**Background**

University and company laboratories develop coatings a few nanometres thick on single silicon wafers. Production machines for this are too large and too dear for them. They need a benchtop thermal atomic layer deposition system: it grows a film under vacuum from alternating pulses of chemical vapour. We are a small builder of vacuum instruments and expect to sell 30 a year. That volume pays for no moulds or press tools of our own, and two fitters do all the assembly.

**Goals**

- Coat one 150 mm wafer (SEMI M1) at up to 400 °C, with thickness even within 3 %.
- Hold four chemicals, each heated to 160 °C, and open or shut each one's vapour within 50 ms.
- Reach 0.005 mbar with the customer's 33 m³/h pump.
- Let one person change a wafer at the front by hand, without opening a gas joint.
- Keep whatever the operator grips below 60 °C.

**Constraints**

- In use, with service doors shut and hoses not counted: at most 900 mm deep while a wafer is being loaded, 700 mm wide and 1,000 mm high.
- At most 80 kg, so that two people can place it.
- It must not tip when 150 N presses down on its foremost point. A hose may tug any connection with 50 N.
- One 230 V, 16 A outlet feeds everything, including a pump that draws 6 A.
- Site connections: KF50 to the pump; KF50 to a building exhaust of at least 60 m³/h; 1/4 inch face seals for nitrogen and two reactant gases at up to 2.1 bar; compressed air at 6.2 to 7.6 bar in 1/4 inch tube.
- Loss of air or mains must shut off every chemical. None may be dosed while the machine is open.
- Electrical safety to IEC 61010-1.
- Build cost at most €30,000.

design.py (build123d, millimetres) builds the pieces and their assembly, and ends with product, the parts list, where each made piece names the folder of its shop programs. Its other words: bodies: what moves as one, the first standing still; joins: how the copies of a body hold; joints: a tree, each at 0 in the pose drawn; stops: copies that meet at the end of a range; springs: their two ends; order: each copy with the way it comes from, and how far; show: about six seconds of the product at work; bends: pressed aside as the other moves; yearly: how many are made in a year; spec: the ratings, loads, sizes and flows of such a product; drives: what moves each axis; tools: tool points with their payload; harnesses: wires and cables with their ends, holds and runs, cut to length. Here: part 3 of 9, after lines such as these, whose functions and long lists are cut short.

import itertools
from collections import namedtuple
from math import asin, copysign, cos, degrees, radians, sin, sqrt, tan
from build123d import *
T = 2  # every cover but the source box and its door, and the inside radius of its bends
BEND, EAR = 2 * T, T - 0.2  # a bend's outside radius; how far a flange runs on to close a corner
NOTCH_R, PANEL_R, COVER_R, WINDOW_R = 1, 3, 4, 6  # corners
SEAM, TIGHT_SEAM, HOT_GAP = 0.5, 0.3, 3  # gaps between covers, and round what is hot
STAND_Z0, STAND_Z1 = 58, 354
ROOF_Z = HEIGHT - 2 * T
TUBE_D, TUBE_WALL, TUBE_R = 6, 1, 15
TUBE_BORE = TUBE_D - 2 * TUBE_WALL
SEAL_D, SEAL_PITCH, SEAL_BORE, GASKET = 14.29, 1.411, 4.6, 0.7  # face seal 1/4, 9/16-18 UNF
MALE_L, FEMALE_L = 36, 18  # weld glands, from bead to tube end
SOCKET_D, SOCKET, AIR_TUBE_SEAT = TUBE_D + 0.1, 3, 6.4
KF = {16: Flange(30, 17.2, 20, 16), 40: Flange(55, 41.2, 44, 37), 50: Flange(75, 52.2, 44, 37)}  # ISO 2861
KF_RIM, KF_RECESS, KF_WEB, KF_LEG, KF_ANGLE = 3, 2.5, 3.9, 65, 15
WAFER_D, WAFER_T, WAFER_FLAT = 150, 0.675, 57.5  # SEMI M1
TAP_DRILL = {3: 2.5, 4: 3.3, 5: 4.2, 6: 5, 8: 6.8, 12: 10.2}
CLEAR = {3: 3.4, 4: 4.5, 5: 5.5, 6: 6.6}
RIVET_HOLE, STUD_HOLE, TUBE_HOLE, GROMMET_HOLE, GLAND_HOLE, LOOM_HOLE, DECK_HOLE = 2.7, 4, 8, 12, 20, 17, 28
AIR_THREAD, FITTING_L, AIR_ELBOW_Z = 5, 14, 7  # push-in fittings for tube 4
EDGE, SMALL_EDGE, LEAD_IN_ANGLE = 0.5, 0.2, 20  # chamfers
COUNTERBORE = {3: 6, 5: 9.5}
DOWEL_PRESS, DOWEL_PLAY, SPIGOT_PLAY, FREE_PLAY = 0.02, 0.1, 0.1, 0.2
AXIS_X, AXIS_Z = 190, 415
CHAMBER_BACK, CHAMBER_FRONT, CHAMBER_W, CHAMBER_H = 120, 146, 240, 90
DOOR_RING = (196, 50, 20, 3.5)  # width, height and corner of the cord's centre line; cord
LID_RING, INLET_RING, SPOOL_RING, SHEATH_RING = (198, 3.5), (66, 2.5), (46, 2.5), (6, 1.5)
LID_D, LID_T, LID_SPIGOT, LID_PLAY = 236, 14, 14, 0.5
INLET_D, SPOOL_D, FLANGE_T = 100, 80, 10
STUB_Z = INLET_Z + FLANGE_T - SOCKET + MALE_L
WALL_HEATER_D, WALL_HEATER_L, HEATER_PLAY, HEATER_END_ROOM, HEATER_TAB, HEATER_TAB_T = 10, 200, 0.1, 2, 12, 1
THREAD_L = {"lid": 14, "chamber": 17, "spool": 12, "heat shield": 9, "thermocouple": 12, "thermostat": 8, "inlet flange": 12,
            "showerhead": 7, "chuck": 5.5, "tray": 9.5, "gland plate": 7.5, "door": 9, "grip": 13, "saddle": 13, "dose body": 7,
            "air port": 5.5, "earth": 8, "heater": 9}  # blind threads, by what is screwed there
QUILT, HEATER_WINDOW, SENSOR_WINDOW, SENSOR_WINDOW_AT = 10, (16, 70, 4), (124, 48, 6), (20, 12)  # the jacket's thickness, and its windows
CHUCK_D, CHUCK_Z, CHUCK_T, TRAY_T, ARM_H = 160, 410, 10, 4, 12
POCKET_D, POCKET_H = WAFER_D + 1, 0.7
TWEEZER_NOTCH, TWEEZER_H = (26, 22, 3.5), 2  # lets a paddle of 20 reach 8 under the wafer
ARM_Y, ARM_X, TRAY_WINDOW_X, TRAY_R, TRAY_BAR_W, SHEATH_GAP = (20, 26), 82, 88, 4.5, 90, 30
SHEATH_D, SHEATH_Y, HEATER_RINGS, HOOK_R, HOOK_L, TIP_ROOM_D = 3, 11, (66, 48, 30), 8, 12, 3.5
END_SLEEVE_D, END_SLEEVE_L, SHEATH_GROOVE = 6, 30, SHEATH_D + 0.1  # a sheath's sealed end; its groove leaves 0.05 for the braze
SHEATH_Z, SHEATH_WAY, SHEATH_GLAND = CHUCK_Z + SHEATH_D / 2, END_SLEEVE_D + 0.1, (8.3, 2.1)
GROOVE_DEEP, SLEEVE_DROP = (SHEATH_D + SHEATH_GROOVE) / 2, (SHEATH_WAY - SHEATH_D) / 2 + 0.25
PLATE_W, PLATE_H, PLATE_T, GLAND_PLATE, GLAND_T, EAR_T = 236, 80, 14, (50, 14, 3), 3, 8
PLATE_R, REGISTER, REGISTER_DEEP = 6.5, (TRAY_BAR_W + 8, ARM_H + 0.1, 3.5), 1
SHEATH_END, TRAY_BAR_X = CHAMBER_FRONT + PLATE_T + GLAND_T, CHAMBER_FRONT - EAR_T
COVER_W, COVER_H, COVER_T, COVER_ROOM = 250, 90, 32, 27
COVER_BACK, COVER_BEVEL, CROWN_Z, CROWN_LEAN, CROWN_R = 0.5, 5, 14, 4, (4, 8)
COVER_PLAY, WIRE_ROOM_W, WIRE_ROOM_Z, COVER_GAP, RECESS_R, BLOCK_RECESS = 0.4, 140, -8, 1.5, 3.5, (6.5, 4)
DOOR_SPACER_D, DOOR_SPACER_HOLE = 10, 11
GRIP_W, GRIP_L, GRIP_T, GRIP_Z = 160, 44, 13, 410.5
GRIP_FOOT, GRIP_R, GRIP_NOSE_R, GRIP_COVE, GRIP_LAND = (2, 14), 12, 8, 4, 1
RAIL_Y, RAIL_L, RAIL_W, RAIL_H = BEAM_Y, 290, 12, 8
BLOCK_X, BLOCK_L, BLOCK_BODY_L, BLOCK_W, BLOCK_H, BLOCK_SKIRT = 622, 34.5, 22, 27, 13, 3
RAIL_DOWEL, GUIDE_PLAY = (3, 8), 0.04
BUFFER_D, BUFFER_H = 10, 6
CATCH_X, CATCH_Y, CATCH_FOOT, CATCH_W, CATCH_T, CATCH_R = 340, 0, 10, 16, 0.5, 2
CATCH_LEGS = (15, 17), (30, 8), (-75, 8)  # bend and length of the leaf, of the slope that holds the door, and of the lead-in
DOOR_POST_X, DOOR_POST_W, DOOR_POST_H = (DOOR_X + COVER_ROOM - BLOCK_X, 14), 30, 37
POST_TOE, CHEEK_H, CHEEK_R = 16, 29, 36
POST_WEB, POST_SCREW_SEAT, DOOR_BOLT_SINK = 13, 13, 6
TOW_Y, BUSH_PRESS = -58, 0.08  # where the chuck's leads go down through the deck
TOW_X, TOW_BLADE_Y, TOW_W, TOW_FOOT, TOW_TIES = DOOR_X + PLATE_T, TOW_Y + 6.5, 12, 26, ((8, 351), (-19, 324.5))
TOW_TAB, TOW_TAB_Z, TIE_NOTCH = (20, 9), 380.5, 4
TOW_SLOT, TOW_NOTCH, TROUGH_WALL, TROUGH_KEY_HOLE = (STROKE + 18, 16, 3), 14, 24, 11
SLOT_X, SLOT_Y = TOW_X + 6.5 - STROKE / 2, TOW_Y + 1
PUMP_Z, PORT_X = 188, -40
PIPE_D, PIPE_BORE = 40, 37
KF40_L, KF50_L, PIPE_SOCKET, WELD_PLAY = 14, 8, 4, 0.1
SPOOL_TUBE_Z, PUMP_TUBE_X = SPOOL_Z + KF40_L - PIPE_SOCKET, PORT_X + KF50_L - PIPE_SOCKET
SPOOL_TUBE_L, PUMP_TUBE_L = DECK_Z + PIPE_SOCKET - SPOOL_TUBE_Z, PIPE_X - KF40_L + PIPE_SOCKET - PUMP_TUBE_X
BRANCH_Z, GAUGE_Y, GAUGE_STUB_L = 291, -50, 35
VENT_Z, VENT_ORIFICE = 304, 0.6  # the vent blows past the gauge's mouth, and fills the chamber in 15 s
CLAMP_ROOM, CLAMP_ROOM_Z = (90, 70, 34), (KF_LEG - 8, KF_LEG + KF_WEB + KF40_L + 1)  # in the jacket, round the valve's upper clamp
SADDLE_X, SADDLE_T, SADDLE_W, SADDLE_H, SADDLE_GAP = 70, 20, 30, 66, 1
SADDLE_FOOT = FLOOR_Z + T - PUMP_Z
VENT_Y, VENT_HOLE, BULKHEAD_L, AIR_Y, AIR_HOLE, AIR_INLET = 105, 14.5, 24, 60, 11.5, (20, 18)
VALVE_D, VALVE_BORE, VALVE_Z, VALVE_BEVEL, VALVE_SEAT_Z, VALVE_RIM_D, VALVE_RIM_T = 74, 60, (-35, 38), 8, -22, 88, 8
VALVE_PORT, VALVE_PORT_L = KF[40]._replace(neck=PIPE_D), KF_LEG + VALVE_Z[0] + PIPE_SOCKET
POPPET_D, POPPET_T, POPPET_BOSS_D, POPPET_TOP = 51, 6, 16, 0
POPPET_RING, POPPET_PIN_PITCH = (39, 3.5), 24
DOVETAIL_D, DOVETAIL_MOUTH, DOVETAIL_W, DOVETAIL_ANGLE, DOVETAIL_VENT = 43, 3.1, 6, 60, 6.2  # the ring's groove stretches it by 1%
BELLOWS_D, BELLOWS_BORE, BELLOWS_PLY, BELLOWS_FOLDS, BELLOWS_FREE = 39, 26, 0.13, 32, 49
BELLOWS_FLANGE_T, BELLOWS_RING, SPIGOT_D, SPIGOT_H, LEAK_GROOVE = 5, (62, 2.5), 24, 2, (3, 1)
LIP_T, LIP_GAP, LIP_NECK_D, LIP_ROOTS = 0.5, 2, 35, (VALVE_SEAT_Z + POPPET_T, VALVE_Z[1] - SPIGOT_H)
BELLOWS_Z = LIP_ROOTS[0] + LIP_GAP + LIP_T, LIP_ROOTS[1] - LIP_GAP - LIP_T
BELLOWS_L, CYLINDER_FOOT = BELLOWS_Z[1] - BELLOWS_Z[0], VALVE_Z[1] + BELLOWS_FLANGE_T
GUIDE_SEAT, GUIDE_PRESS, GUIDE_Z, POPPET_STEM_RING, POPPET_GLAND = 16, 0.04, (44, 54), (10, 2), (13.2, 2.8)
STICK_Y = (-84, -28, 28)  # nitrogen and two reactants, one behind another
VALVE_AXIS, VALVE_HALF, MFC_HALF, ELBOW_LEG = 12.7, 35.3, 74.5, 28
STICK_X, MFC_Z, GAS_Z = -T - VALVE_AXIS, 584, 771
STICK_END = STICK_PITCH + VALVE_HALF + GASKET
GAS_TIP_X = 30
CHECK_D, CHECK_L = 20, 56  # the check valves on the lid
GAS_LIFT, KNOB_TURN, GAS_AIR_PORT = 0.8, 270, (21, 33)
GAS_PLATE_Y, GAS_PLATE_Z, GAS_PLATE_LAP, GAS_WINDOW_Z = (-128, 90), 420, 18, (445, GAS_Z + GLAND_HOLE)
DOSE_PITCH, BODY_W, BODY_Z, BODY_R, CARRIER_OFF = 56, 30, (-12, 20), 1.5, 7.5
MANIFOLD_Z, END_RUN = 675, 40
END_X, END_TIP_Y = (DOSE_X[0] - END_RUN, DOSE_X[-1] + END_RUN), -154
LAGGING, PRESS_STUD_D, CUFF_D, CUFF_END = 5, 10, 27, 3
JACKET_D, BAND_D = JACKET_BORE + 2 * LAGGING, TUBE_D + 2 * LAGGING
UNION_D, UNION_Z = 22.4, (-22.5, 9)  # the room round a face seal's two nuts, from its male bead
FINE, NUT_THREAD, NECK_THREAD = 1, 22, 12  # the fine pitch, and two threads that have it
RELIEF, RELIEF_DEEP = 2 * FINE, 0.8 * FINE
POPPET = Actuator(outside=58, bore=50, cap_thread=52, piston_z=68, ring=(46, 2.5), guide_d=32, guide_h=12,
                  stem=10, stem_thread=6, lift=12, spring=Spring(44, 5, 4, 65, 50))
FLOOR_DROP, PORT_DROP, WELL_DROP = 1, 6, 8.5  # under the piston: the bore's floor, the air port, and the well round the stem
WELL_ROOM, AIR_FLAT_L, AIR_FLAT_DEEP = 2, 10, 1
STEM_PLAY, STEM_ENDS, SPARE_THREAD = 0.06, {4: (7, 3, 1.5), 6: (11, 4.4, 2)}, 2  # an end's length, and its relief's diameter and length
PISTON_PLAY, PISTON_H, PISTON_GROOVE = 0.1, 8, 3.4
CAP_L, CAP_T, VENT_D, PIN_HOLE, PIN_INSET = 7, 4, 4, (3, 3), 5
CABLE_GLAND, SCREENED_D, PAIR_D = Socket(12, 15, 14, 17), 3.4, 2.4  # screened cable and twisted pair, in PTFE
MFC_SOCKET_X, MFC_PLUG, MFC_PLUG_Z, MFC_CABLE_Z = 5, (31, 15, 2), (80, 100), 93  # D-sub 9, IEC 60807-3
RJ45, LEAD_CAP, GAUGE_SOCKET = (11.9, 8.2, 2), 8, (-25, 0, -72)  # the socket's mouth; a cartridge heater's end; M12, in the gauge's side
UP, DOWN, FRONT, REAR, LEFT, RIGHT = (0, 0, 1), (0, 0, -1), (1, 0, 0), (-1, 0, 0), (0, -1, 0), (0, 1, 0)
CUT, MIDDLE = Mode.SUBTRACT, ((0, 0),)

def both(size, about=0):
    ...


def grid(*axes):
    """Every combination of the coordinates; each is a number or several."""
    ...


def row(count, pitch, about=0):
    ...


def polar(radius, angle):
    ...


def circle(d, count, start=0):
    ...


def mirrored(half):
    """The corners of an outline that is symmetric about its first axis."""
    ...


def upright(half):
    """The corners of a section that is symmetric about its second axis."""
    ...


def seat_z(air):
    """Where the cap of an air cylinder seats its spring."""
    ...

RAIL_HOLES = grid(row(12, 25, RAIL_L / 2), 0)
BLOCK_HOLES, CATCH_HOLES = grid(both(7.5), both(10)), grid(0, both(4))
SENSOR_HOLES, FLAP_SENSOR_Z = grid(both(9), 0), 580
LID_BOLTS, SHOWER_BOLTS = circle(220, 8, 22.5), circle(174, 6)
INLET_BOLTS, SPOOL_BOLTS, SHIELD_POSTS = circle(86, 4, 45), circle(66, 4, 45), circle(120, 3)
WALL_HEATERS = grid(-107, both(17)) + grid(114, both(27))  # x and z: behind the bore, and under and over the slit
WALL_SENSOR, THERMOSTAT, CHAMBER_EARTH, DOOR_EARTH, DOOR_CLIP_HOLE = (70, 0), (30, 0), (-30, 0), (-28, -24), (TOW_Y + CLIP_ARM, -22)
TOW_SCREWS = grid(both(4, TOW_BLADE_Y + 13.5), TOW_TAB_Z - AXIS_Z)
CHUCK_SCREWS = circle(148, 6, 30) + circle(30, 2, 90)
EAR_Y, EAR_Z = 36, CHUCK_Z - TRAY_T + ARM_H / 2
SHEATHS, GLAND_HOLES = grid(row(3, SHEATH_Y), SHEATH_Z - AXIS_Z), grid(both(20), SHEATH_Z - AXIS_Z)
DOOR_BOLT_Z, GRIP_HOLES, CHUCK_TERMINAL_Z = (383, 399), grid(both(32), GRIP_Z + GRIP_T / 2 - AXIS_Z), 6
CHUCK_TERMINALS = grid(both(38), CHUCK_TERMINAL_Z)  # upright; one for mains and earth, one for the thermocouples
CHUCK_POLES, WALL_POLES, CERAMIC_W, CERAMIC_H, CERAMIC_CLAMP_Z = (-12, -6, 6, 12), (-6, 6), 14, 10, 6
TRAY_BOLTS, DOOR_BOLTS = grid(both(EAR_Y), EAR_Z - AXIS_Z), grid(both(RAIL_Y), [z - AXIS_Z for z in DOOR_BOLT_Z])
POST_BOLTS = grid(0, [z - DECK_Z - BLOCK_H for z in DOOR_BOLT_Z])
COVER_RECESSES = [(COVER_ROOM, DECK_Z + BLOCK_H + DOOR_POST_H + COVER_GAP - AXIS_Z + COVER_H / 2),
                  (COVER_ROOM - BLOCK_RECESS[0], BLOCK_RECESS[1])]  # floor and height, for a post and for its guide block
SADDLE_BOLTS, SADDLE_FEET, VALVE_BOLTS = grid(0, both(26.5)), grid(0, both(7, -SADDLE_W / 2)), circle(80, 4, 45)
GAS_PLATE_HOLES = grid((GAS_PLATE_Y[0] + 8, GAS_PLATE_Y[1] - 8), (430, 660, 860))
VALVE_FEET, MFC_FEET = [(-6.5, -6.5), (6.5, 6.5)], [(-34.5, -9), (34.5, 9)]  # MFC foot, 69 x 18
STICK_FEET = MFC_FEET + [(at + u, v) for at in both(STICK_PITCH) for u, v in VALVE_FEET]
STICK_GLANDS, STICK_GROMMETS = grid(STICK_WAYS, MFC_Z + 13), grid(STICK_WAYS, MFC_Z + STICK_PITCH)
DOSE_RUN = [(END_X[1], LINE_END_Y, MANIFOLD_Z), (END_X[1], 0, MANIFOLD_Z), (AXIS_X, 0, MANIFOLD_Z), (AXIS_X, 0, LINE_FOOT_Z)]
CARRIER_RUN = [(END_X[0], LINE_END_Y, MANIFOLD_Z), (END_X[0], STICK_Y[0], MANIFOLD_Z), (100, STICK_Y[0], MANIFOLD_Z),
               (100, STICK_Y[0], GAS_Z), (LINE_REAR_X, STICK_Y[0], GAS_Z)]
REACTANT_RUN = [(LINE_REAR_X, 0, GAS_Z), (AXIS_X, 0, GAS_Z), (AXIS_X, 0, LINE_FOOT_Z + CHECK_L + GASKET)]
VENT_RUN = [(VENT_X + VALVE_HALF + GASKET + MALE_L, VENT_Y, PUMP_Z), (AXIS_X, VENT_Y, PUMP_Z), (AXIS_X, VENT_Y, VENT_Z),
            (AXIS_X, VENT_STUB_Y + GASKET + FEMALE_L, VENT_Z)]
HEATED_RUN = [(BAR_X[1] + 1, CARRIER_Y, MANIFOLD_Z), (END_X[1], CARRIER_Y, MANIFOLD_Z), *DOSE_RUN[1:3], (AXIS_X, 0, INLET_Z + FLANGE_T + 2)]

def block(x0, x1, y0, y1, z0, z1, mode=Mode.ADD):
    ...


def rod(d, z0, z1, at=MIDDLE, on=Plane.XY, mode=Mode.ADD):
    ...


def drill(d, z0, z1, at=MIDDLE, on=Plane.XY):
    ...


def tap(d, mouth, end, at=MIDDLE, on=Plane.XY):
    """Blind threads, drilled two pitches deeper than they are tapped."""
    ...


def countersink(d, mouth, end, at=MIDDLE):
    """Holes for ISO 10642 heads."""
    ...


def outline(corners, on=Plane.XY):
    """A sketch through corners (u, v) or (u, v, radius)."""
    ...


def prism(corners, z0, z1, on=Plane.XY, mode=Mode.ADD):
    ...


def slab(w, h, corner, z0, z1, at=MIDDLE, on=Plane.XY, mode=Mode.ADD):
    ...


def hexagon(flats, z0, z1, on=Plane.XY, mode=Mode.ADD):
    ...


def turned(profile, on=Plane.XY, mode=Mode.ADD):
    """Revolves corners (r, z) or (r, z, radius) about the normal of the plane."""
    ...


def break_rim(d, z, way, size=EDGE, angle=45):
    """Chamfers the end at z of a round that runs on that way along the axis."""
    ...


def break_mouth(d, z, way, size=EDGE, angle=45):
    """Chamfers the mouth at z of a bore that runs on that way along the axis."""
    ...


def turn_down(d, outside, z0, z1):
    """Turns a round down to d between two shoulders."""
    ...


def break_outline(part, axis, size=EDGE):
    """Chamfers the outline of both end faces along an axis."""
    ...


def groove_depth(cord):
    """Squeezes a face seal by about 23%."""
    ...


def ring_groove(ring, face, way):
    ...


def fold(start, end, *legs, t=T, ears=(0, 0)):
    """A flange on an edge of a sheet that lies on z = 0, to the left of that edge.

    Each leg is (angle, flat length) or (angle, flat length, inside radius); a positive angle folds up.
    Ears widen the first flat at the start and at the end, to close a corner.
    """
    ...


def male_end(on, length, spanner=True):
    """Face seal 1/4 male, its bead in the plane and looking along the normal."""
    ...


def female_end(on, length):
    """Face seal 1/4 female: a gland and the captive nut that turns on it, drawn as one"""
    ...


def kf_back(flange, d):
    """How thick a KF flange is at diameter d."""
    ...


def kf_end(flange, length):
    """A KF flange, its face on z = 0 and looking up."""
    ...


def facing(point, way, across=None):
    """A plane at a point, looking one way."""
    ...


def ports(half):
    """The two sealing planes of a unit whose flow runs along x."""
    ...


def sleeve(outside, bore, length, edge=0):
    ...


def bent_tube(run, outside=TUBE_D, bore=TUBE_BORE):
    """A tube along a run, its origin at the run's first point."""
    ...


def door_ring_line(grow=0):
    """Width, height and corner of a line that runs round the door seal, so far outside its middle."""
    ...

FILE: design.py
def make_chamber_jacket():
    """Keeps the chamber's heat from the cabinet. It is laid round the gas lines and buttoned, and comes off to the right."""
    top, half, lid = CHAMBER_H / 2, CHAMBER_W / 2, CHAMBER_H / 2 + LID_T
    with BuildPart() as part:
        block(-CHAMBER_BACK, CHAMBER_FRONT - QUILT, *both(half + QUILT), -top, top + QUILT)
        fillet(part.edges().filter_by(Axis.X).group_by(Axis.Z)[-1], LAGGING)
        block(-CHAMBER_BACK - QUILT, 0, *both(half - QUILT), -top, top + QUILT)
        rod(LID_D + QUILT, top, lid + QUILT)
        block(-CHAMBER_BACK, CHAMBER_FRONT, *both(half), *both(top), CUT)
        drill(LID_D, top, lid)
        drill(11, lid, lid + 6.5, LID_BOLTS)
        drill(INLET_D + 2 * SEAM, lid, lid + QUILT)
        slab(*HEATER_WINDOW, -half - QUILT, -half, [(x, 0) for x, _ in WALL_HEATERS[::2]], Plane.XZ, CUT)
        slab(*SENSOR_WINDOW, -CHAMBER_BACK - QUILT, -CHAMBER_BACK, [SENSOR_WINDOW_AT], Plane.YZ, CUT)
        rod(PRESS_STUD_D, lid + QUILT, lid + QUILT + 2, grid(0, row(3, 24, 86)))
    return part.part


def make_door_ring():
    """Stretched by 2%. The atmosphere presses the door on it with 950 N."""
    with BuildSketch() as line:
        RectangleRounded(*door_ring_line())
    path = line.sketch.wire()
    with BuildPart() as part:
        with BuildSketch(Plane(path @ 0, z_dir=path % 0)):
            Circle(DOOR_RING[3] / 2)
        sweep(path=path)
    return part.part


def cartridge(d, length):
    with BuildPart() as part:
        rod(d, -length, 0)
        rod(0.7 * d, 0, LEAD_CAP)
    return part.part


def make_wall_heater():
    sheath = cartridge(WALL_HEATER_D, WALL_HEATER_L)
    with BuildPart() as part:
        add(sheath)
        slab(HEATER_TAB + 9, 9, 4, 0, HEATER_TAB_T, [(HEATER_TAB / 2, 0)])
        drill(CLEAR[4], 0, HEATER_TAB_T, [(HEATER_TAB, 0)])
    return part.part


def make_screw_thermocouple():
    with BuildPart() as part:
        rod(6, -9, 0)
        hexagon(10, 0, 5)
        rod(4, 5, 12)
    return part.part


def make_thermostat():
    with BuildPart() as part:
        rod(4, -6, 0)
        hexagon(17, 0, 3)
        rod(16, 3, 12)
        slab(0.8, 6.3, 0.2, 12, 19, grid(both(5), 0))
    return part.part


# ======== Loader. The door's pieces have their origin in the middle of its sealing face.

def heater_path(end):
    """Both cold ends come in along x; the cable runs in three rings, and leaves the thermocouple a way to the middle."""
    outer, middle, inner = HEATER_RINGS
    entry, far, near = (degrees(asin(2 * SHEATH_Y / r)) for r in (outer + SHEATH_Y, (outer + middle) / 2, (middle + inner) / 2))
    turns = [(polar(outer + SHEATH_Y, entry)[0], SHEATH_Y), polar(outer, entry), polar(outer, 180 - far),
             polar(middle, 180 - far), polar(middle, near), polar(inner, near)]
    with BuildLine() as path:
        last = Line((end, SHEATH_Y), turns[0])
        for point in turns[1:] + [(-inner, 0)] + [(x, -y) for x, y in reversed(turns)]:
            last = TangentArc(last @ 1, point, tangent=last % 1)
        Line(last @ 1, (end, -SHEATH_Y))
    return path.wire()


def sensor_path(end):
    """The thermocouple's tip is hooked, so that it can't be drawn from the middle."""
    with BuildLine() as path:
        FilletPolyline((end, 0), (-HOOK_R, 0), (-HOOK_R, HOOK_L), radius=HOOK_R)
    return path.wire()


def make_chuck():
    """Heater and thermocouple are brazed into its round-bottomed grooves, since a vacuum passes no heat across a gap."""
    end, radius = CHUCK_D / 2 + SHEATH_D, SHEATH_D / 2
    paths = heater_path(end), sensor_path(end)
    with BuildPart() as part:
        rod(CHUCK_D, 0, CHUCK_T)
        break_rim(CHUCK_D, CHUCK_T, -1)
        drill(POCKET_D, CHUCK_T - POCKET_H, CHUCK_T)  # wafer pocket 150
        slab(*TWEEZER_NOTCH, CHUCK_T - TWEEZER_H, CHUCK_T, [(CHUCK_D / 2, 0)], mode=CUT)
        for path in paths:
            with BuildSketch(facing(max(path @ 0, path @ 1, key=lambda p: p.X), FRONT)):
                RectangleRounded(SHEATH_GROOVE, 2 * GROOVE_DEEP, radius)
            sweep(path=path, mode=CUT)
        drill(TIP_ROOM_D, 0, GROOVE_DEEP + SMALL_EDGE, [(-HOOK_R, HOOK_L)])  # holds the filler that wets the thermocouple's tip
        tap(3, 0, THREAD_L["chuck"], CHUCK_SCREWS)
    return part.part


def tray_outline():
    end = CHAMBER_FRONT + REGISTER_DEEP
    arms = outline(mirrored([(0, ARM_Y[1]), (TRAY_BAR_X, ARM_Y[1], TRAY_R), (TRAY_BAR_X, TRAY_BAR_W / 2, 1), (end, TRAY_BAR_W / 2, 1)]))
    with BuildSketch() as sketch:
        Circle(CHUCK_D / 2)
        add(arms)
        fillet(sketch.vertices().filter_by_position(Axis.X, 0, CHUCK_D / 2 - 1), TRAY_R)
    return sketch.sketch


def make_tray():
    """The chuck's bottom plate. It stands out freely over the deck, on two slim arms that keep its heat from the door."""
    top, end = ARM_H - TRAY_T, CHAMBER_FRONT + REGISTER_DEEP
    plan = Pos(0, 0, -TRAY_T) * tray_outline()
    with BuildPart() as part:
        extrude(plan, amount=ARM_H, dir=UP)
        block(-CHUCK_D, ARM_X, *both(CHUCK_D), 0, top, CUT)
        slab(TRAY_BAR_X - TRAY_WINDOW_X, 2 * ARM_Y[0], TRAY_R, -TRAY_T, top, [((TRAY_BAR_X + TRAY_WINDOW_X) / 2, 0)], mode=CUT)
        block(ARM_X, TRAY_WINDOW_X + 2 * TRAY_R, *both(ARM_Y[0]), 0, top, CUT)
        block(TRAY_BAR_X, end, *both(SHEATH_GAP / 2), -SLEEVE_DROP, top, CUT)
        countersink(3, -TRAY_T, 0, CHUCK_SCREWS)
        drill(CLEAR[5], TRAY_BAR_X, end, grid(both(EAR_Y), EAR_Z - CHUCK_Z), Plane.YZ)
    return part.part


def make_chuck_heater():
    """A mineral-insulated cable, which bears the brazing furnace. Its sealed end sleeves pass through the door, and the O-rings seal on them."""
    end = SHEATH_END - END_SLEEVE_L
    with BuildPart() as part:
        with BuildSketch(facing((end, SHEATH_Y, 0), FRONT)):
            Circle(SHEATH_D / 2)
        sweep(path=heater_path(end))
        rod(END_SLEEVE_D, end, SHEATH_END, grid(both(SHEATH_Y), 0), Plane.YZ)
    return part.part


def make_chuck_thermocouple():
    end = SHEATH_END - END_SLEEVE_L
    with BuildPart() as part:
        with BuildSketch(facing((end, 0, 0), FRONT)):
            Circle(SHEATH_D / 2)
        sweep(path=sensor_path(end))
        rod(END_SLEEVE_D, end, SHEATH_END, on=Plane.YZ)
    return part.part


def make_wafer():
    with BuildPart() as part:
        rod(WAFER_D, 0, WAFER_T)
        block(-WAFER_D, -sqrt(WAFER_D ** 2 - WAFER_FLAT ** 2) / 2, *both(WAFER_FLAT), 0, WAFER_T, CUT)
    return part.part


def make_door_plate():
    gland, gland_deep = SHEATH_GLAND
    with BuildPart() as part:
        slab(PLATE_W, PLATE_H, PLATE_R, 0, PLATE_T, on=Plane.YZ)
        break_outline(part, Axis.X)
        slab(*REGISTER, 0, REGISTER_DEEP, [(0, EAR_Z - AXIS_Z)], Plane.YZ, CUT)  # keeps the tray level
        tap(5, 0, THREAD_L["tray"], TRAY_BOLTS, Plane.YZ)
        drill(SHEATH_WAY, 0, PLATE_T, SHEATHS, Plane.YZ)
        drill(gland, PLATE_T - gland_deep, PLATE_T, SHEATHS, Plane.YZ)
        tap(3, PLATE_T, PLATE_T - THREAD_L["gland plate"], GLAND_HOLES + CHUCK_TERMINALS + TOW_SCREWS, Plane.YZ)
        tap(5, PLATE_T, PLATE_T - THREAD_L["door"], DOOR_BOLTS, Plane.YZ)
        tap(4, PLATE_T, PLATE_T - THREAD_L["earth"], [DOOR_EARTH, DOOR_CLIP_HOLE], Plane.YZ)
    return part.part


def make_gland_plate():
    """Shuts the rings round the three sheaths into the door."""
    with BuildPart() as part:
        slab(*GLAND_PLATE, 0, GLAND_T)
        drill(END_SLEEVE_D + FREE_PLAY, 0, GLAND_T, [(y, 0) for y, _ in SHEATHS])
        drill(CLEAR[3], 0, GLAND_T, [(y, 0) for y, _ in GLAND_HOLES])
    return part.part


def make_ceramic_terminal(ways):
    with BuildPart() as part:
        slab(CERAMIC_W, 2 * max(ways) + 6, 1, 0, CERAMIC_H)
        drill(CLEAR[3], 0, CERAMIC_H)
        drill(4, CERAMIC_H - 2, CERAMIC_H, grid(both(3.5), ways))
        drill(3, *both(CERAMIC_W / 2), grid(ways, CERAMIC_CLAMP_Z), Plane.YZ)
    return part.part


def cover_section():
    top = COVER_H / 2
    return [(COVER_BACK, -top), (COVER_T, -top), (COVER_T, CROWN_Z), (COVER_T - CROWN_LEAN, top, CROWN_R[1]), (COVER_BACK, top, CROWN_R[0])]

def make_door_cover():
    top, half, room_h = COVER_H / 2, COVER_W / 2, PLATE_H + COVER_PLAY
    with BuildPart() as part:
        prism(cover_section(), *both(half), Plane.XZ)
        for side in (-1, 1):
            prism([(COVER_T - COVER_BEVEL, side * half), (COVER_T, side * half), (COVER_T, side * (half - COVER_BEVEL))], *both(top), mode=CUT)
        slab(PLATE_W + COVER_PLAY, room_h, PLATE_R, 0, PLATE_T, on=Plane.YZ, mode=CUT)
        slab(WIRE_ROOM_W, room_h + 2 * WIRE_ROOM_Z, PLATE_R, PLATE_T, COVER_ROOM, [(0, WIRE_ROOM_Z)], Plane.YZ, CUT)
        for floor, height in COVER_RECESSES:
            slab(DOOR_POST_W + 2 * COVER_GAP, 2 * height, RECESS_R, floor, COVER_T, grid(both(RAIL_Y), -top), Plane.YZ, CUT)
        drill(DOOR_SPACER_HOLE, 0, COVER_T, DOOR_BOLTS, Plane.YZ)
        drill(CLEAR[4], 0, COVER_T, GRIP_HOLES, Plane.YZ)
        block(0, COVER_ROOM, *both(TOW_NOTCH / 2, SLOT_Y), -top, -room_h / 2, CUT)  # it slides on over the wired leads
    return part.part


def make_door_spacer():
    """Takes the pull of a door bolt through the cover, which would creep under it, and passes little heat"""
    return sleeve(DOOR_SPACER_D, CLEAR[5], COVER_ROOM - PLATE_T)


def grip_outline():
    (foot, flare), half = GRIP_FOOT, GRIP_W / 2
    return mirrored([(0, half + flare), (foot, half + flare), (foot, half, GRIP_R), (GRIP_L, half, GRIP_R)])


def make_door_grip():
    root, top = GRIP_LAND + GRIP_COVE, GRIP_T + GRIP_COVE
    with BuildPart() as part:
        prism(grip_outline(), 0, top)
        prism([(0, 0), (GRIP_L, 0), (GRIP_L, GRIP_T, GRIP_NOSE_R), (root, GRIP_T), (root, top), (0, top)], *both(GRIP_W), Plane.XZ, Mode.INTERSECT)
        drill(2 * GRIP_COVE, *both(GRIP_W), [(root, top)], Plane.XZ)
        tap(4, 0, THREAD_L["grip"], [(y, GRIP_T / 2) for y, _ in GRIP_HOLES], Plane.YZ)
    return part.part


def cheek_section():
    back = DOOR_POST_X[0]
    with BuildSketch() as section:
        with BuildLine():
            arc = RadiusArc((back + COVER_T - COVER_ROOM, CHEEK_H), (POST_TOE, 0), CHEEK_R)
            Polyline(arc @ 1, (back, 0), (back, CHEEK_H), arc @ 0)
        make_face()
    return section.sketch


def make_door_post():
    """A web that takes the door's bolts, between two rounded cheeks that take the guide block's."""
    back, front = DOOR_POST_X
    cheek = cheek_section()
    with BuildPart() as part:
        with BuildSketch(Plane.XZ):
            add(cheek)
        extrude(amount=DOOR_POST_W / 2, both=True)
        block(back, front, *both(POST_WEB / 2), 0, DOOR_POST_H)
        drill(CLEAR[3], 0, DOOR_POST_H, BLOCK_HOLES)
        drill(COUNTERBORE[3], POST_SCREW_SEAT, DOOR_POST_H, BLOCK_HOLES)
        drill(CLEAR[5], back, front, POST_BOLTS, Plane.YZ)
        drill(COUNTERBORE[5], front - DOOR_BOLT_SINK, POST_TOE, POST_BOLTS, Plane.YZ)
    return part.part


def make_tow_arm():
    """Takes the chuck's leads down through the deck and round to the rear, so that it can push their loop"""
    (neck, foot), (tab_l, tab_h), toe = TOW_TIES, TOW_TAB, -TOW_FOOT
    (sole, instep), (low, top) = both(TOW_W / 2, foot[1]), both(tab_h / 2, TOW_TAB_Z)
    with BuildPart() as part:
        prism([(BEND, top), (BEND, instep, 16), (toe, instep, 3), (toe, sole, 3), (TOW_W, sole, 26), (TOW_W, top, 2)], 0, T)
        drill(TIE_NOTCH, 0, T, [(TOW_W, neck[1]), *grid(foot[0], (sole, instep))])
        fold((BEND, top), (BEND, low), (-90, tab_l))
        drill(CLEAR[3], 0, T, [(TOW_TAB_Z, TOW_BLADE_Y - y) for y, _ in TOW_SCREWS], Plane.YZ)
    return part.part


def rail_section(guide, side_play=0.0, play=0.0):
    """A rail's section or, with play, the way through its block."""
    side, middle = RAIL_W / 2 + side_play, (guide.race[0][1] + guide.race[-1][1]) / 2
    race = [(side - deep, z + play * ((z < middle) - (z > middle))) for deep, z in guide.race]
    return upright([(side, 0), *race, (side, RAIL_H + play)])


def make_guide_rail(guide):
    with BuildPart() as part:
        prism(rail_section(guide), 0, RAIL_L, Plane.YZ)
        drill(3.5, 0, RAIL_H, RAIL_HOLES)
        drill(6, 3.5, RAIL_H, RAIL_HOLES)
    return part.part


def make_guide_block(guide):
    with BuildPart() as part:
        block(*both(BLOCK_BODY_L / 2), *both(BLOCK_W / 2), BLOCK_SKIRT, BLOCK_H)
        prism(rail_section(guide, guide.side_play, GUIDE_PLAY), *both(BLOCK_L), Plane.YZ, CUT)
        drill(3, BLOCK_H - 4, BLOCK_H, BLOCK_HOLES)
    return part.part


def make_guide_wiper(guide):
    """The end of a guide block: it turns the balls or rollers round, wipes the rail and has the oil hole."""
    with BuildPart() as part:
        block(BLOCK_BODY_L / 2, BLOCK_L / 2, *both(BLOCK_W / 2 - 0.5), BLOCK_SKIRT, BLOCK_H - 0.5)
        prism(rail_section(guide, guide.side_play, GUIDE_PLAY), *both(BLOCK_L), Plane.YZ, CUT)
        drill(2, BLOCK_BODY_L / 2, BLOCK_L / 2, [(0, (RAIL_H + BLOCK_H) / 2)], Plane.YZ)
    return part.part


def make_door_catch():
    """The door's cover rides over this leaf, which then keeps the door on its seal until the vacuum clamps it"""
    with BuildPart() as part:
        block(*both(CATCH_FOOT / 2), *both(CATCH_W / 2), 0, CATCH_T)
        fold(*grid(CATCH_FOOT / 2, both(CATCH_W / 2)), *[(*leg, CATCH_R) for leg in CATCH_LEGS], t=CATCH_T)
        drill(CLEAR[3], 0, CATCH_T, CATCH_HOLES)
    return part.part


def make_buffer():
    with BuildPart() as part:
        turned([(0, -5), (2.5, -5), (2.5, 0), (BUFFER_D / 2, 0), (BUFFER_D / 2, BUFFER_H, 1), (0, BUFFER_H)])
    return part.part


def make_proximity_sensor():
    with BuildPart() as part:
        slab(28, 16, 1.5, 0, 7)
        countersink(3, 7, 0, SENSOR_HOLES)
    return part.part


# ======== Pump line

def make_spool_flange():
    with BuildPart() as part:
        rod(SPOOL_D, 0, FLANGE_T)
        break_outline(part, Axis.Z)
        drill(PIPE_BORE, 0, FLANGE_T)
        drill(PIPE_D + WELD_PLAY, 0, PIPE_SOCKET)
        ring_groove(SPOOL_RING, FLANGE_T, -1)
        drill(CLEAR[5], 0, FLANGE_T, SPOOL_BOLTS)
    return part.part


def make_spool_tube():
    with BuildPart() as part:
        rod(PIPE_D, 0, SPOOL_TUBE_L)
        drill(PIPE_BORE, 0, SPOOL_TUBE_L)
        drill(KF[16].neck + WELD_PLAY, 0, PIPE_D, [(0, BRANCH_Z - SPOOL_TUBE_Z)], Plane.XZ)
        drill(SOCKET_D, -PIPE_D, 0, [(0, VENT_Z - SPOOL_TUBE_Z)], Plane.XZ)
    return part.part


def make_pump_tube():
    return sleeve(PIPE_D, PIPE_BORE, PUMP_TUBE_L)


def weld_flange(size, length):
    with BuildPart() as part:
        kf_end(KF[size], length)
        drill(PIPE_D + WELD_PLAY, -length, PIPE_SOCKET - length)
    return part.part


def make_valve_flange():
    return weld_flange(40, KF40_L)  # KF40 flange


def make_pump_flange():
    return weld_flange(50, KF50_L)  # KF50 flange


def make_gauge_flange():
    with BuildPart() as part:
        kf_end(KF[16], GAUGE_STUB_L)  # KF16 flange
    return part.part


def saddle_outline(side, foot):
    """One jaw of the saddle; the gap between the jaws lets the screws squeeze the tube."""
    jaw = outline([(side * SADDLE_GAP / 2, foot), (side * SADDLE_W, foot, BODY_R), (side * SADDLE_W, SADDLE_H / 2, BODY_R),
                   (side * SADDLE_GAP / 2, SADDLE_H / 2)])
    with BuildSketch() as sketch:
        add(jaw)
        Circle(PIPE_D / 2, mode=CUT)
    return sketch.sketch


def make_pipe_saddle():
    jaw = Plane.YZ * saddle_outline(-1, SADDLE_FOOT)
    with BuildPart() as part:
        extrude(jaw, amount=SADDLE_T / 2, both=True)
        drill(CLEAR[5], 0, SADDLE_W, SADDLE_BOLTS, Plane.XZ)
        tap(5, SADDLE_FOOT, SADDLE_FOOT + THREAD_L["saddle"], SADDLE_FEET)
    return part.part


def make_saddle_cap():
    jaw = Plane.YZ * saddle_outline(1, -SADDLE_H / 2)
    with BuildPart() as part:
        extrude(jaw, amount=SADDLE_T / 2, both=True)
        tap(5, -SADDLE_GAP / 2, -SADDLE_GAP / 2 - THREAD_L["saddle"], SADDLE_BOLTS, Plane.XZ)
    return part.part


def make_centring_ring(size):
    lip, cord_line = KF[size].recess - 0.2, KF[size].recess + 5.8
    with BuildPart() as part:
        rod(lip, *both(KF_WEB / 2 + 2))
        rod(lip + 2.5, *both(KF_WEB / 2))
        Torus(cord_line / 2, 2.5, mode=CUT)
        drill(lip - 2, *both(KF_WEB))
    return part.part


def clamp_lug(size):
    return KF[size].rim / 2 + 11


def make_clamp_half(size):
    """Half of a bolted KF clamp: one lug is drilled, the other tapped."""
    rim, _, neck, _ = KF[size]
    flank = [(d / 2, KF_WEB / 2 + kf_back(KF[size], d)) for d in (neck, rim + 4.5)]
    with BuildPart() as part:
        rod(rim + 13, *both(8.5))
        block(*both(clamp_lug(size) + 5), 0, 8, *both(8.5))
        block(*both(rim * 2), -rim, 0.5, *both(10), CUT)
        drill(neck + 3, *both(10))
        turned(flank + [(r, -z) for r, z in reversed(flank)], mode=CUT)
        drill(CLEAR[4], -8, 0, [(clamp_lug(size), 0)], Plane.XZ)
        drill(4, -8, 0, [(-clamp_lug(size), 0)], Plane.XZ)
    return part.part


def make_vacuum_gauge():
    with BuildPart() as part:
        kf_end(KF[16], 22)
        turned([(0, 40), (8, 40), (8, 22), (18, 22), (18, 85, 3), (0, 85)], facing((0, 0, 0), DOWN))
        rod(12, GAUGE_SOCKET[0], 0, [GAUGE_SOCKET[1:]], Plane.YZ)
    return part.part


def make_pump_line_jacket():
    """Heats the spool and the pump valve's body, so that nothing condenses on seat, bellows or gauge port. Its origin is the valve's"""
    top, back, front, (z0, z1) = STAND_Z1 - PUMP_Z, VALVE_Z[0], VALVE_Z[1] - VALVE_RIM_T, CLAMP_ROOM_Z
    wide, deep, corner = CLAMP_ROOM
    with BuildPart() as part:
        rod(VALVE_D + 2 * LAGGING, back - LAGGING, front, on=Plane.YZ)
        rod(PIPE_D + 2 * LAGGING, 0, top)
        slab(wide + 2 * LAGGING, deep + 2 * LAGGING, corner + LAGGING, z0 - LAGGING, z1 + LAGGING)
        rod(PRESS_STUD_D, 0, PIPE_D / 2 + LAGGING + 2, grid(0, row(3, 24, (z1 + top) / 2)), Plane.YZ)
        drill(VALVE_D, back, front, on=Plane.YZ)
        drill(PIPE_D, back - LAGGING, back, on=Plane.YZ)
        drill(PIPE_D, 0, top)
        slab(*CLAMP_ROOM, z0, z1, mode=CUT)
        drill(KF[16].neck, 0, PIPE_D, [(0, BRANCH_Z - PUMP_Z)], Plane.XZ)
        drill(TUBE_D, -PIPE_D, 0, [(0, VENT_Z - PUMP_Z)], Plane.XZ)
    return part.part


# ======== Gas sticks. Flow runs along x and the heads point up z.

def valve_passage(inlet, outlet):
    """In from -x and up through the seat, then down beside it and out to +x."""
    drill(SEAL_BORE, -inlet, 0, on=Plane.YZ)
    drill(4, -2.5, 4)
    drill(15, 4, 8)
    drill(3, 0, 4, [(5.8, 0)])
    drill(SEAL_BORE, 4, outlet, on=Plane.YZ)


def hand_valve_head():
    turned([(0, -VALVE_AXIS), (13.5, -VALVE_AXIS), (13.5, 15), (11, 15), (11, 35), (0, 35)])
    hexagon(28.5, 15.5, 26.5, Plane.XY.rotated((0, 0, 30)))
    drill(7.1, 7, 35)
    drill(10, 18, 28)


def make_inlet_valve():
    with BuildPart() as part:
        hand_valve_head()
        for port in ports(VALVE_HALF):
            female_end(port, VALVE_HALF - 10)
        valve_passage(VALVE_HALF, VALVE_HALF)
        drill(4, -VALVE_AXIS, 8 - VALVE_AXIS, VALVE_FEET)
    return part.part


def make_valve_knob():
    tip = 4 + KNOB_TURN / 360
    with BuildPart() as part:
        turned([(0, tip), (3.5, tip), (3.5, 20), (5, 20), (5, 28), (3.5, 28), (3.5, 38), (12, 38), (12, 35.5),
                (20.5, 35.5, 2), (20.5, 52.5, 2.5), (0, 52.5)])
        drill(6, 35, 53, circle(45, 12, 15))
    return part.part


GAS_VALVE_AIR = facing((0, *GAS_AIR_PORT), RIGHT, DOWN)


def make_gas_valve():
    with BuildPart() as part:
        block(*both(12.5), *both(12.5), -VALVE_AXIS, 10.5)
        turned([(0, 10.5), (12, 10.5), (20, 27, 25), (20, 51, 6), (13, 57), (0, 57)])
        rod(10, -5, 0, on=GAS_VALVE_AIR)
        drill(AIR_THREAD, -4.5, 0, on=GAS_VALVE_AIR)
        for port in ports(VALVE_HALF):
            female_end(port, VALVE_HALF - 10)
        valve_passage(VALVE_HALF, VALVE_HALF)
        drill(7.1, 7, 29)
        drill(32, 29, 38 + GAS_LIFT)
        drill(4, -VALVE_AXIS, 8 - VALVE_AXIS, VALVE_FEET)
    return part.part


def make_gas_plunger():
    with BuildPart() as part:
        turned([(0, 4), (3.5, 4), (3.5, 30), (15.95, 30), (15.95, 38), (0, 38)])
    return part.part


def make_flow_controller():
    with BuildPart() as part:
        block(*both(33.5), *both(14), -VALVE_AXIS, 15.5)
        block(*both(45), *both(13), -VALVE_AXIS, 14.5)
        rod(17, *both(MFC_HALF - 22), on=Plane.YZ)
        for port in ports(MFC_HALF):
            male_end(port, 25)
        drill(SEAL_BORE, *both(MFC_HALF), on=Plane.YZ)
        drill(4, -VALVE_AXIS, 8 - VALVE_AXIS, MFC_FEET)
    return part.part


def make_flow_controller_head():
    with BuildPart() as part:
        prism([(-13.5, 15.5), (31, 15.5), (31, 65, 3), (21, 74.5), (-13.5, 74.5, 1.5)], *both(13), Plane.XZ)
    return part.part


def make_flow_controller_coil():
    with BuildPart() as part:
        rod(18, 15.5, 38, [(-24, 0)])
        chamfer(part.edges().sort_by(Axis.Z)[-1], 0.8)
    return part.part


def make_flow_controller_socket():
    middle = [(MFC_SOCKET_X, 0)]
    with BuildPart() as part:
        slab(30, 12, 1.5, 74.5, 75.3, middle)
        slab(17, 8, 2.5, 75.3, 80.5, middle)
        rod(4.6, 75.3, 80, grid(both(12.5, MFC_SOCKET_X), 0))
    return part.part


def make_flow_controller_plug():
    middle = [(MFC_SOCKET_X, 0)]
    with BuildPart() as part:
        slab(*MFC_PLUG, *MFC_PLUG_Z, middle)
        fillet(part.edges().group_by(Axis.Z)[-1], 1.5)
        slab(19, 10, 3.5, 76, MFC_PLUG_Z[0], middle)
        slab(17 - BUSH_PRESS, 8 - BUSH_PRESS, 2.5, 76, 80.5, middle, mode=CUT)
        drill(4, MFC_PLUG_Z[1] - 2, MFC_PLUG_Z[1], grid(both(12.5, MFC_SOCKET_X), 0))
    return part.part


INLET_ELBOW_PORTS = [facing((ELBOW_LEG, 0, 0), FRONT, UP), facing((0, 0, ELBOW_LEG), UP)]
TOP_ELBOW_PORTS = [facing((MFC_Z + STICK_END - GAS_Z, 0, 0), REAR, UP), facing((0, 0, STICK_X - GAS_TIP_X), DOWN)]


def make_inlet_elbow():
    with BuildPart() as part:
        prism([(-6.35, -6.35, 4), (12.3, -6.35), (12.3, 6.35), (6.35, 6.35), (6.35, 12.3), (-6.35, 12.3)], *both(6.35), Plane.XZ)
        for port in INLET_ELBOW_PORTS:
            male_end(port, 20, spanner=False)
            drill(SEAL_BORE, -ELBOW_LEG - 2.5, 0, on=port)
    return part.part


def make_top_elbow():
    with BuildPart() as part:
        block(*both(4), *both(4), *both(4))
        for port in TOP_ELBOW_PORTS:
            male_end(port, port.origin.length - 4)
            drill(SEAL_BORE, -port.origin.length - 2.5, 0, on=port)
    return part.part


def make_gas_plate():
    with BuildPart() as part:
        slab(GAS_PLATE_Y[1] - GAS_PLATE_Y[0], ROOF_Z - GAS_PLATE_Z, COVER_R, 0, T, [(sum(GAS_PLATE_Y) / 2, (GAS_PLATE_Z + ROOF_Z) / 2)])
        drill(CLEAR[3], 0, T, GAS_PLATE_HOLES)
        drill(CLEAR[4], 0, T, [(y + v, MFC_Z + u) for y in STICK_Y for u, v in STICK_FEET])
        drill(GLAND_HOLE, 0, T, grid(STICK_Y, GAS_Z))
        drill(TUBE_HOLE, 0, T, STICK_GROMMETS)
        drill(CABLE_GLAND.thread + FREE_PLAY, 0, T, STICK_GLANDS)
    return part.part


def make_male_gland():
    with BuildPart() as part:
        male_end(Plane.XY, MALE_L)
        drill(TUBE_BORE, -MALE_L, 0)
        drill(SEAL_BORE, -MALE_L / 2, 0)
    return part.part


def make_female_gland():
    with BuildPart() as part:
        female_end(Plane.XY, FEMALE_L)
        drill(TUBE_BORE, -FEMALE_L, 0)
        drill(SEAL_BORE, -FEMALE_L / 2, 0)
    return part.part


def make_gasket(bore=5.6):
    return sleeve(11.9, bore, GASKET)


CHECK_PORTS = facing((0, 0, 0), DOWN), facing((0, 0, CHECK_L), UP)


def make_check_valve():
    """Shuts a reactant's cold line off at the lid, so that no precursor gets into it."""
    outlet, inlet = CHECK_PORTS
    with BuildPart() as part:
        female_end(outlet, FEMALE_L)
        male_end(inlet, CHECK_L / 2)
        rod(CHECK_D, 14, 32)
        drill(SEAL_BORE, 0, CHECK_L)
    return part.part


def make_vent_bulkhead():
    """Its origin lies in the outer face of the rear panel."""
    with BuildPart() as part:
        outer, inner = ports(BULKHEAD_L)
        male_end(inner, 23)
        male_end(outer, 20, spanner=False)
        rod(SEAL_D, 15.7 - BULKHEAD_L, T, on=Plane.YZ)
        drill(SEAL_BORE, *both(BULKHEAD_L), on=Plane.YZ)
    return part.part


def make_air_bulkhead():
    """Compression end for 1/4 inch tube outside, 7/16-20 UNF; push-in elbow inside."""
    x, top = AIR_INLET
    with BuildPart() as part:
        rod(11.11, -20, T, on=Plane.YZ)
        hexagon(16, T, 7, Plane.YZ)
        rod(13, 7, x + 7, on=Plane.YZ)
        rod(12, 0, top, [(x, 0)])
        drill(4.8, -20, x + 3, on=Plane.YZ)
        drill(4, 0, top, [(x, 0)])
        drill(AIR_TUBE_SEAT, -20, -10, on=Plane.YZ)
    return part.part


def make_dose_line():
    return bent_tube(DOSE_RUN)


def make_carrier_line():
    return bent_tube(CARRIER_RUN)


def make_reactant_line():
    return bent_tube(REACTANT_RUN)


def make_vent_line():
    return bent_tube(VENT_RUN)


def make_line_heater():
    """Wound from the last dose valve to the lid, over both unions, so that the vapour meets no cold wall."""
    unions = [facing(Vector(bead) - Vector(HEATED_RUN[0]), way)
              for bead, way in (((END_X[1], END_TIP_Y, MANIFOLD_Z), RIGHT), ((AXIS_X, 0, STUB_Z), UP))]
    band, cuff = bent_tube(HEATED_RUN, BAND_D, TUBE_D), (UNION_Z[0] - CUFF_END, UNION_Z[1] + CUFF_END)
    with BuildPart() as part:
        add(band)
        for union in unions:
            rod(CUFF_D, *cuff, on=union)
            drill(TUBE_D, *cuff, on=union)
            drill(UNION_D, *UNION_Z, on=union)
    return part.part


# ======== Air cylinders. Air lifts the piston against the spring, so a valve shuts when air or power fails

def air_port(air):
    return facing((0, air.outside / 2 - AIR_FLAT_DEEP, air.piston_z - PORT_DROP), RIGHT)


def stem_end(d, shoulder, way):
    length, relief_d, relief_l = STEM_ENDS[d]
    rod(d, shoulder, shoulder + way * length)
    break_rim(d, shoulder + way * length, -way, (d - relief_d) / 2)
    turn_down(relief_d, d, shoulder, shoulder + way * relief_l)


def stem_hole_l(air):
    return STEM_ENDS[air.stem_thread][0] + SPARE_THREAD


def stem_gland(gland, shoulder):
    """The room for a stem's O-ring, open at the shoulder of a wider bore."""
    drill(gland[0], shoulder, shoulder + gland[1])
    break_mouth(gland[0], shoulder, 1, SMALL_EDGE, LEAD_IN_ANGLE)


def bore_cylinder(air, foot):
    """Air comes in at the side and rises round the stem to the piston's bore, which ends in the cap's thread."""
    floor, bore_end, top, port = air.piston_z - FLOOR_DROP, seat_z(air) - RELIEF, seat_z(air) + CAP_L, air_port(air)
    drill(air.stem + FREE_PLAY, foot, floor)
    drill(air.stem + 2 * WELL_ROOM, air.piston_z - WELL_DROP, floor)
    drill(air.bore, floor, top)
    break_mouth(air.bore, bore_end, -1, FINE / 2, LEAD_IN_ANGLE)
    drill(air.cap_thread + 2 * SMALL_EDGE, bore_end, seat_z(air))
    drill(air.cap_thread, bore_end, top)
    block(*both(air.bore / 2), port.origin.Y, air.outside, *both(AIR_FLAT_L / 2, port.origin.Z), CUT)
    drill(AIR_THREAD, -THREAD_L["air port"], 0, on=port)
    drill(TAP_DRILL[AIR_THREAD], -port.origin.Y, 0, on=port)


def air_piston(air):
    d, top = air.bore - PISTON_PLAY, air.piston_z + PISTON_H
    with BuildPart() as part:
        rod(d, air.piston_z, top)
        break_outline(part, Axis.Z)
        turn_down(air.ring[0], d, *both(PISTON_GROOVE / 2, air.piston_z + PISTON_H / 2))
        rod(air.guide_d, top, top + air.guide_h)
        break_rim(air.guide_d, top + air.guide_h, -1)
        tap(air.stem_thread, air.piston_z, air.piston_z + stem_hole_l(air))
    return part.part


def coil(spring):
    return sleeve(spring.outer, spring.outer - 2 * spring.wire, spring.fitted_length)


def pin_holes(air):
    """For a pin spanner."""
    return circle(air.outside - 2 * PIN_INSET, 2)


def air_cap(air, boss_z):
    """Seats and guides the spring."""
    seat, rim = seat_z(air), seat_z(air) + CAP_L
    with BuildPart() as part:
        rod(air.outside, rim, rim + CAP_T)
        break_outline(part, Axis.Z)
        rod(air.cap_thread, seat, rim)
        break_rim(air.cap_thread, seat, 1, RELIEF_DEEP)
        turn_down(air.cap_thread - 2 * RELIEF_DEEP, air.cap_thread, rim - RELIEF, rim)
        rod(air.guide_d, boss_z, seat)
        break_rim(air.guide_d, boss_z, 1)
        drill(PIN_HOLE[0], rim + CAP_T - PIN_HOLE[1], rim + CAP_T, pin_holes(air))
    return part.part


def make_air_fitting():
    with BuildPart() as part:
        rod(AIR_THREAD, -4, 0)
        hexagon(8, 0, 5)
        rod(7.8, 5, FITTING_L)
        drill(2.5, -4, FITTING_L)
    return part.part


def make_air_elbow():
    with BuildPart() as part:
        rod(AIR_THREAD, -4, 0)
        hexagon(8, 0, 3)
        rod(7.8, 3, AIR_ELBOW_Z + 4)
        rod(7.4, 0, FITTING_L, [(0, AIR_ELBOW_Z)], Plane.YZ)
        drill(2.5, -4, AIR_ELBOW_Z + 2)
        drill(2, 0, FITTING_L, [(0, AIR_ELBOW_Z)], Plane.YZ)
    return part.part


# ======== Pump valve: a KF40 angle valve, sealed by a bellows. Its stem lies on z, and its side port on x

def make_angle_valve_body():
    """The floor of its bore is the seat. The ports are welded in from inside."""
    (foot, top), rim = VALVE_Z, VALVE_Z[1] - VALVE_RIM_T
    with BuildPart() as part:
        rod(VALVE_RIM_D, rim, top)
        break_rim(VALVE_RIM_D, top, -1)
        rod(VALVE_D, foot, rim)
        break_rim(VALVE_D, foot, 1, VALVE_BEVEL)
        drill(VALVE_BORE, VALVE_SEAT_Z, top)
        break_mouth(VALVE_BORE, top, -1)
        drill(PIPE_BORE, foot, VALVE_SEAT_Z)
        drill(PIPE_D + WELD_PLAY, foot, foot + PIPE_SOCKET)
        drill(PIPE_BORE, 0, KF_LEG, on=Plane.YZ)
        drill(PIPE_D + WELD_PLAY, KF_LEG - VALVE_PORT_L, KF_LEG, on=Plane.YZ)
        drill(4, rim, top, VALVE_BOLTS)
    return part.part


def make_valve_port():
    with BuildPart() as part:
        kf_end(VALVE_PORT, VALVE_PORT_L)  # KF40 flange
    return part.part


def weld_lip(root, way):
    """A thin rim on a neck, which melts together with the bellows' last leaf."""
    rod(BELLOWS_D, root, root + way * (LIP_GAP + LIP_T))
    turn_down(LIP_NECK_D, BELLOWS_D, root, root + way * LIP_GAP)


def poppet_blank():
    with BuildPart() as part:
        rod(POPPET_D, VALVE_SEAT_Z, LIP_ROOTS[0])
        break_outline(part, Axis.Z, SMALL_EDGE)
        weld_lip(LIP_ROOTS[0], 1)
        rod(POPPET_BOSS_D, BELLOWS_Z[0], POPPET_TOP)
        break_rim(POPPET_BOSS_D, POPPET_TOP, -1)
        tap(POPPET.stem_thread, POPPET_TOP, POPPET_TOP - stem_hole_l(POPPET))
    return part.part

def make_poppet():
    """Its spring shuts it with 400 N, until its face meets the seat. A dovetail holds its ring, and the cutter's way in vents that groove."""
    blank, middle, floor = poppet_blank(), DOVETAIL_D / 2, VALVE_SEAT_Z + groove_depth(POPPET_RING[1])
    lip = floor - (DOVETAIL_W - DOVETAIL_MOUTH) / 2 * tan(radians(DOVETAIL_ANGLE))
    wall = [(DOVETAIL_MOUTH / 2, VALVE_SEAT_Z), (DOVETAIL_MOUTH / 2, lip), (DOVETAIL_W / 2, floor)]
    with BuildPart() as part:
        add(blank)
        turned([(middle + r, z) for r, z in upright(wall)], mode=CUT)
        drill(DOVETAIL_VENT, VALVE_SEAT_Z, floor, [(middle, 0)])
        drill(PIN_HOLE[0], VALVE_SEAT_Z, VALVE_SEAT_Z + PIN_HOLE[1], circle(POPPET_PIN_PITCH, 2))
    return part.part


def make_bellows():
    """Welded to its flange and to the poppet, so that the stem and its guide stay in air."""
    return sleeve(BELLOWS_D, BELLOWS_BORE, BELLOWS_L)


def make_bellows_flange():
    face, spigot = VALVE_Z[1], VALVE_BORE - SPIGOT_PLAY
    with BuildPart() as part:
        rod(VALVE_RIM_D, face, CYLINDER_FOOT)
        break_outline(part, Axis.Z)
        rod(spigot, LIP_ROOTS[1], face)
        break_rim(spigot, LIP_ROOTS[1], 1)
        weld_lip(LIP_ROOTS[1], -1)
        ring_groove(BELLOWS_RING, face, 1)
        drill(SPIGOT_D, BELLOWS_Z[1], CYLINDER_FOOT)
        break_mouth(SPIGOT_D, CYLINDER_FOOT, -1)
        drill(CLEAR[4], face, CYLINDER_FOOT, VALVE_BOLTS)
    return part.part


def make_poppet_stem():
    d = POPPET.stem - STEM_PLAY
    with BuildPart() as part:
        rod(d, POPPET_TOP, POPPET.piston_z)
        break_rim(d, POPPET.piston_z, -1, EDGE, LEAD_IN_ANGLE)
        stem_end(POPPET.stem_thread, POPPET_TOP, -1)
        stem_end(POPPET.stem_thread, POPPET.piston_z, 1)
    return part.part


def make_stem_bush():
    return sleeve(GUIDE_SEAT + GUIDE_PRESS, POPPET.stem, GUIDE_Z[1] - GUIDE_Z[0], EDGE)
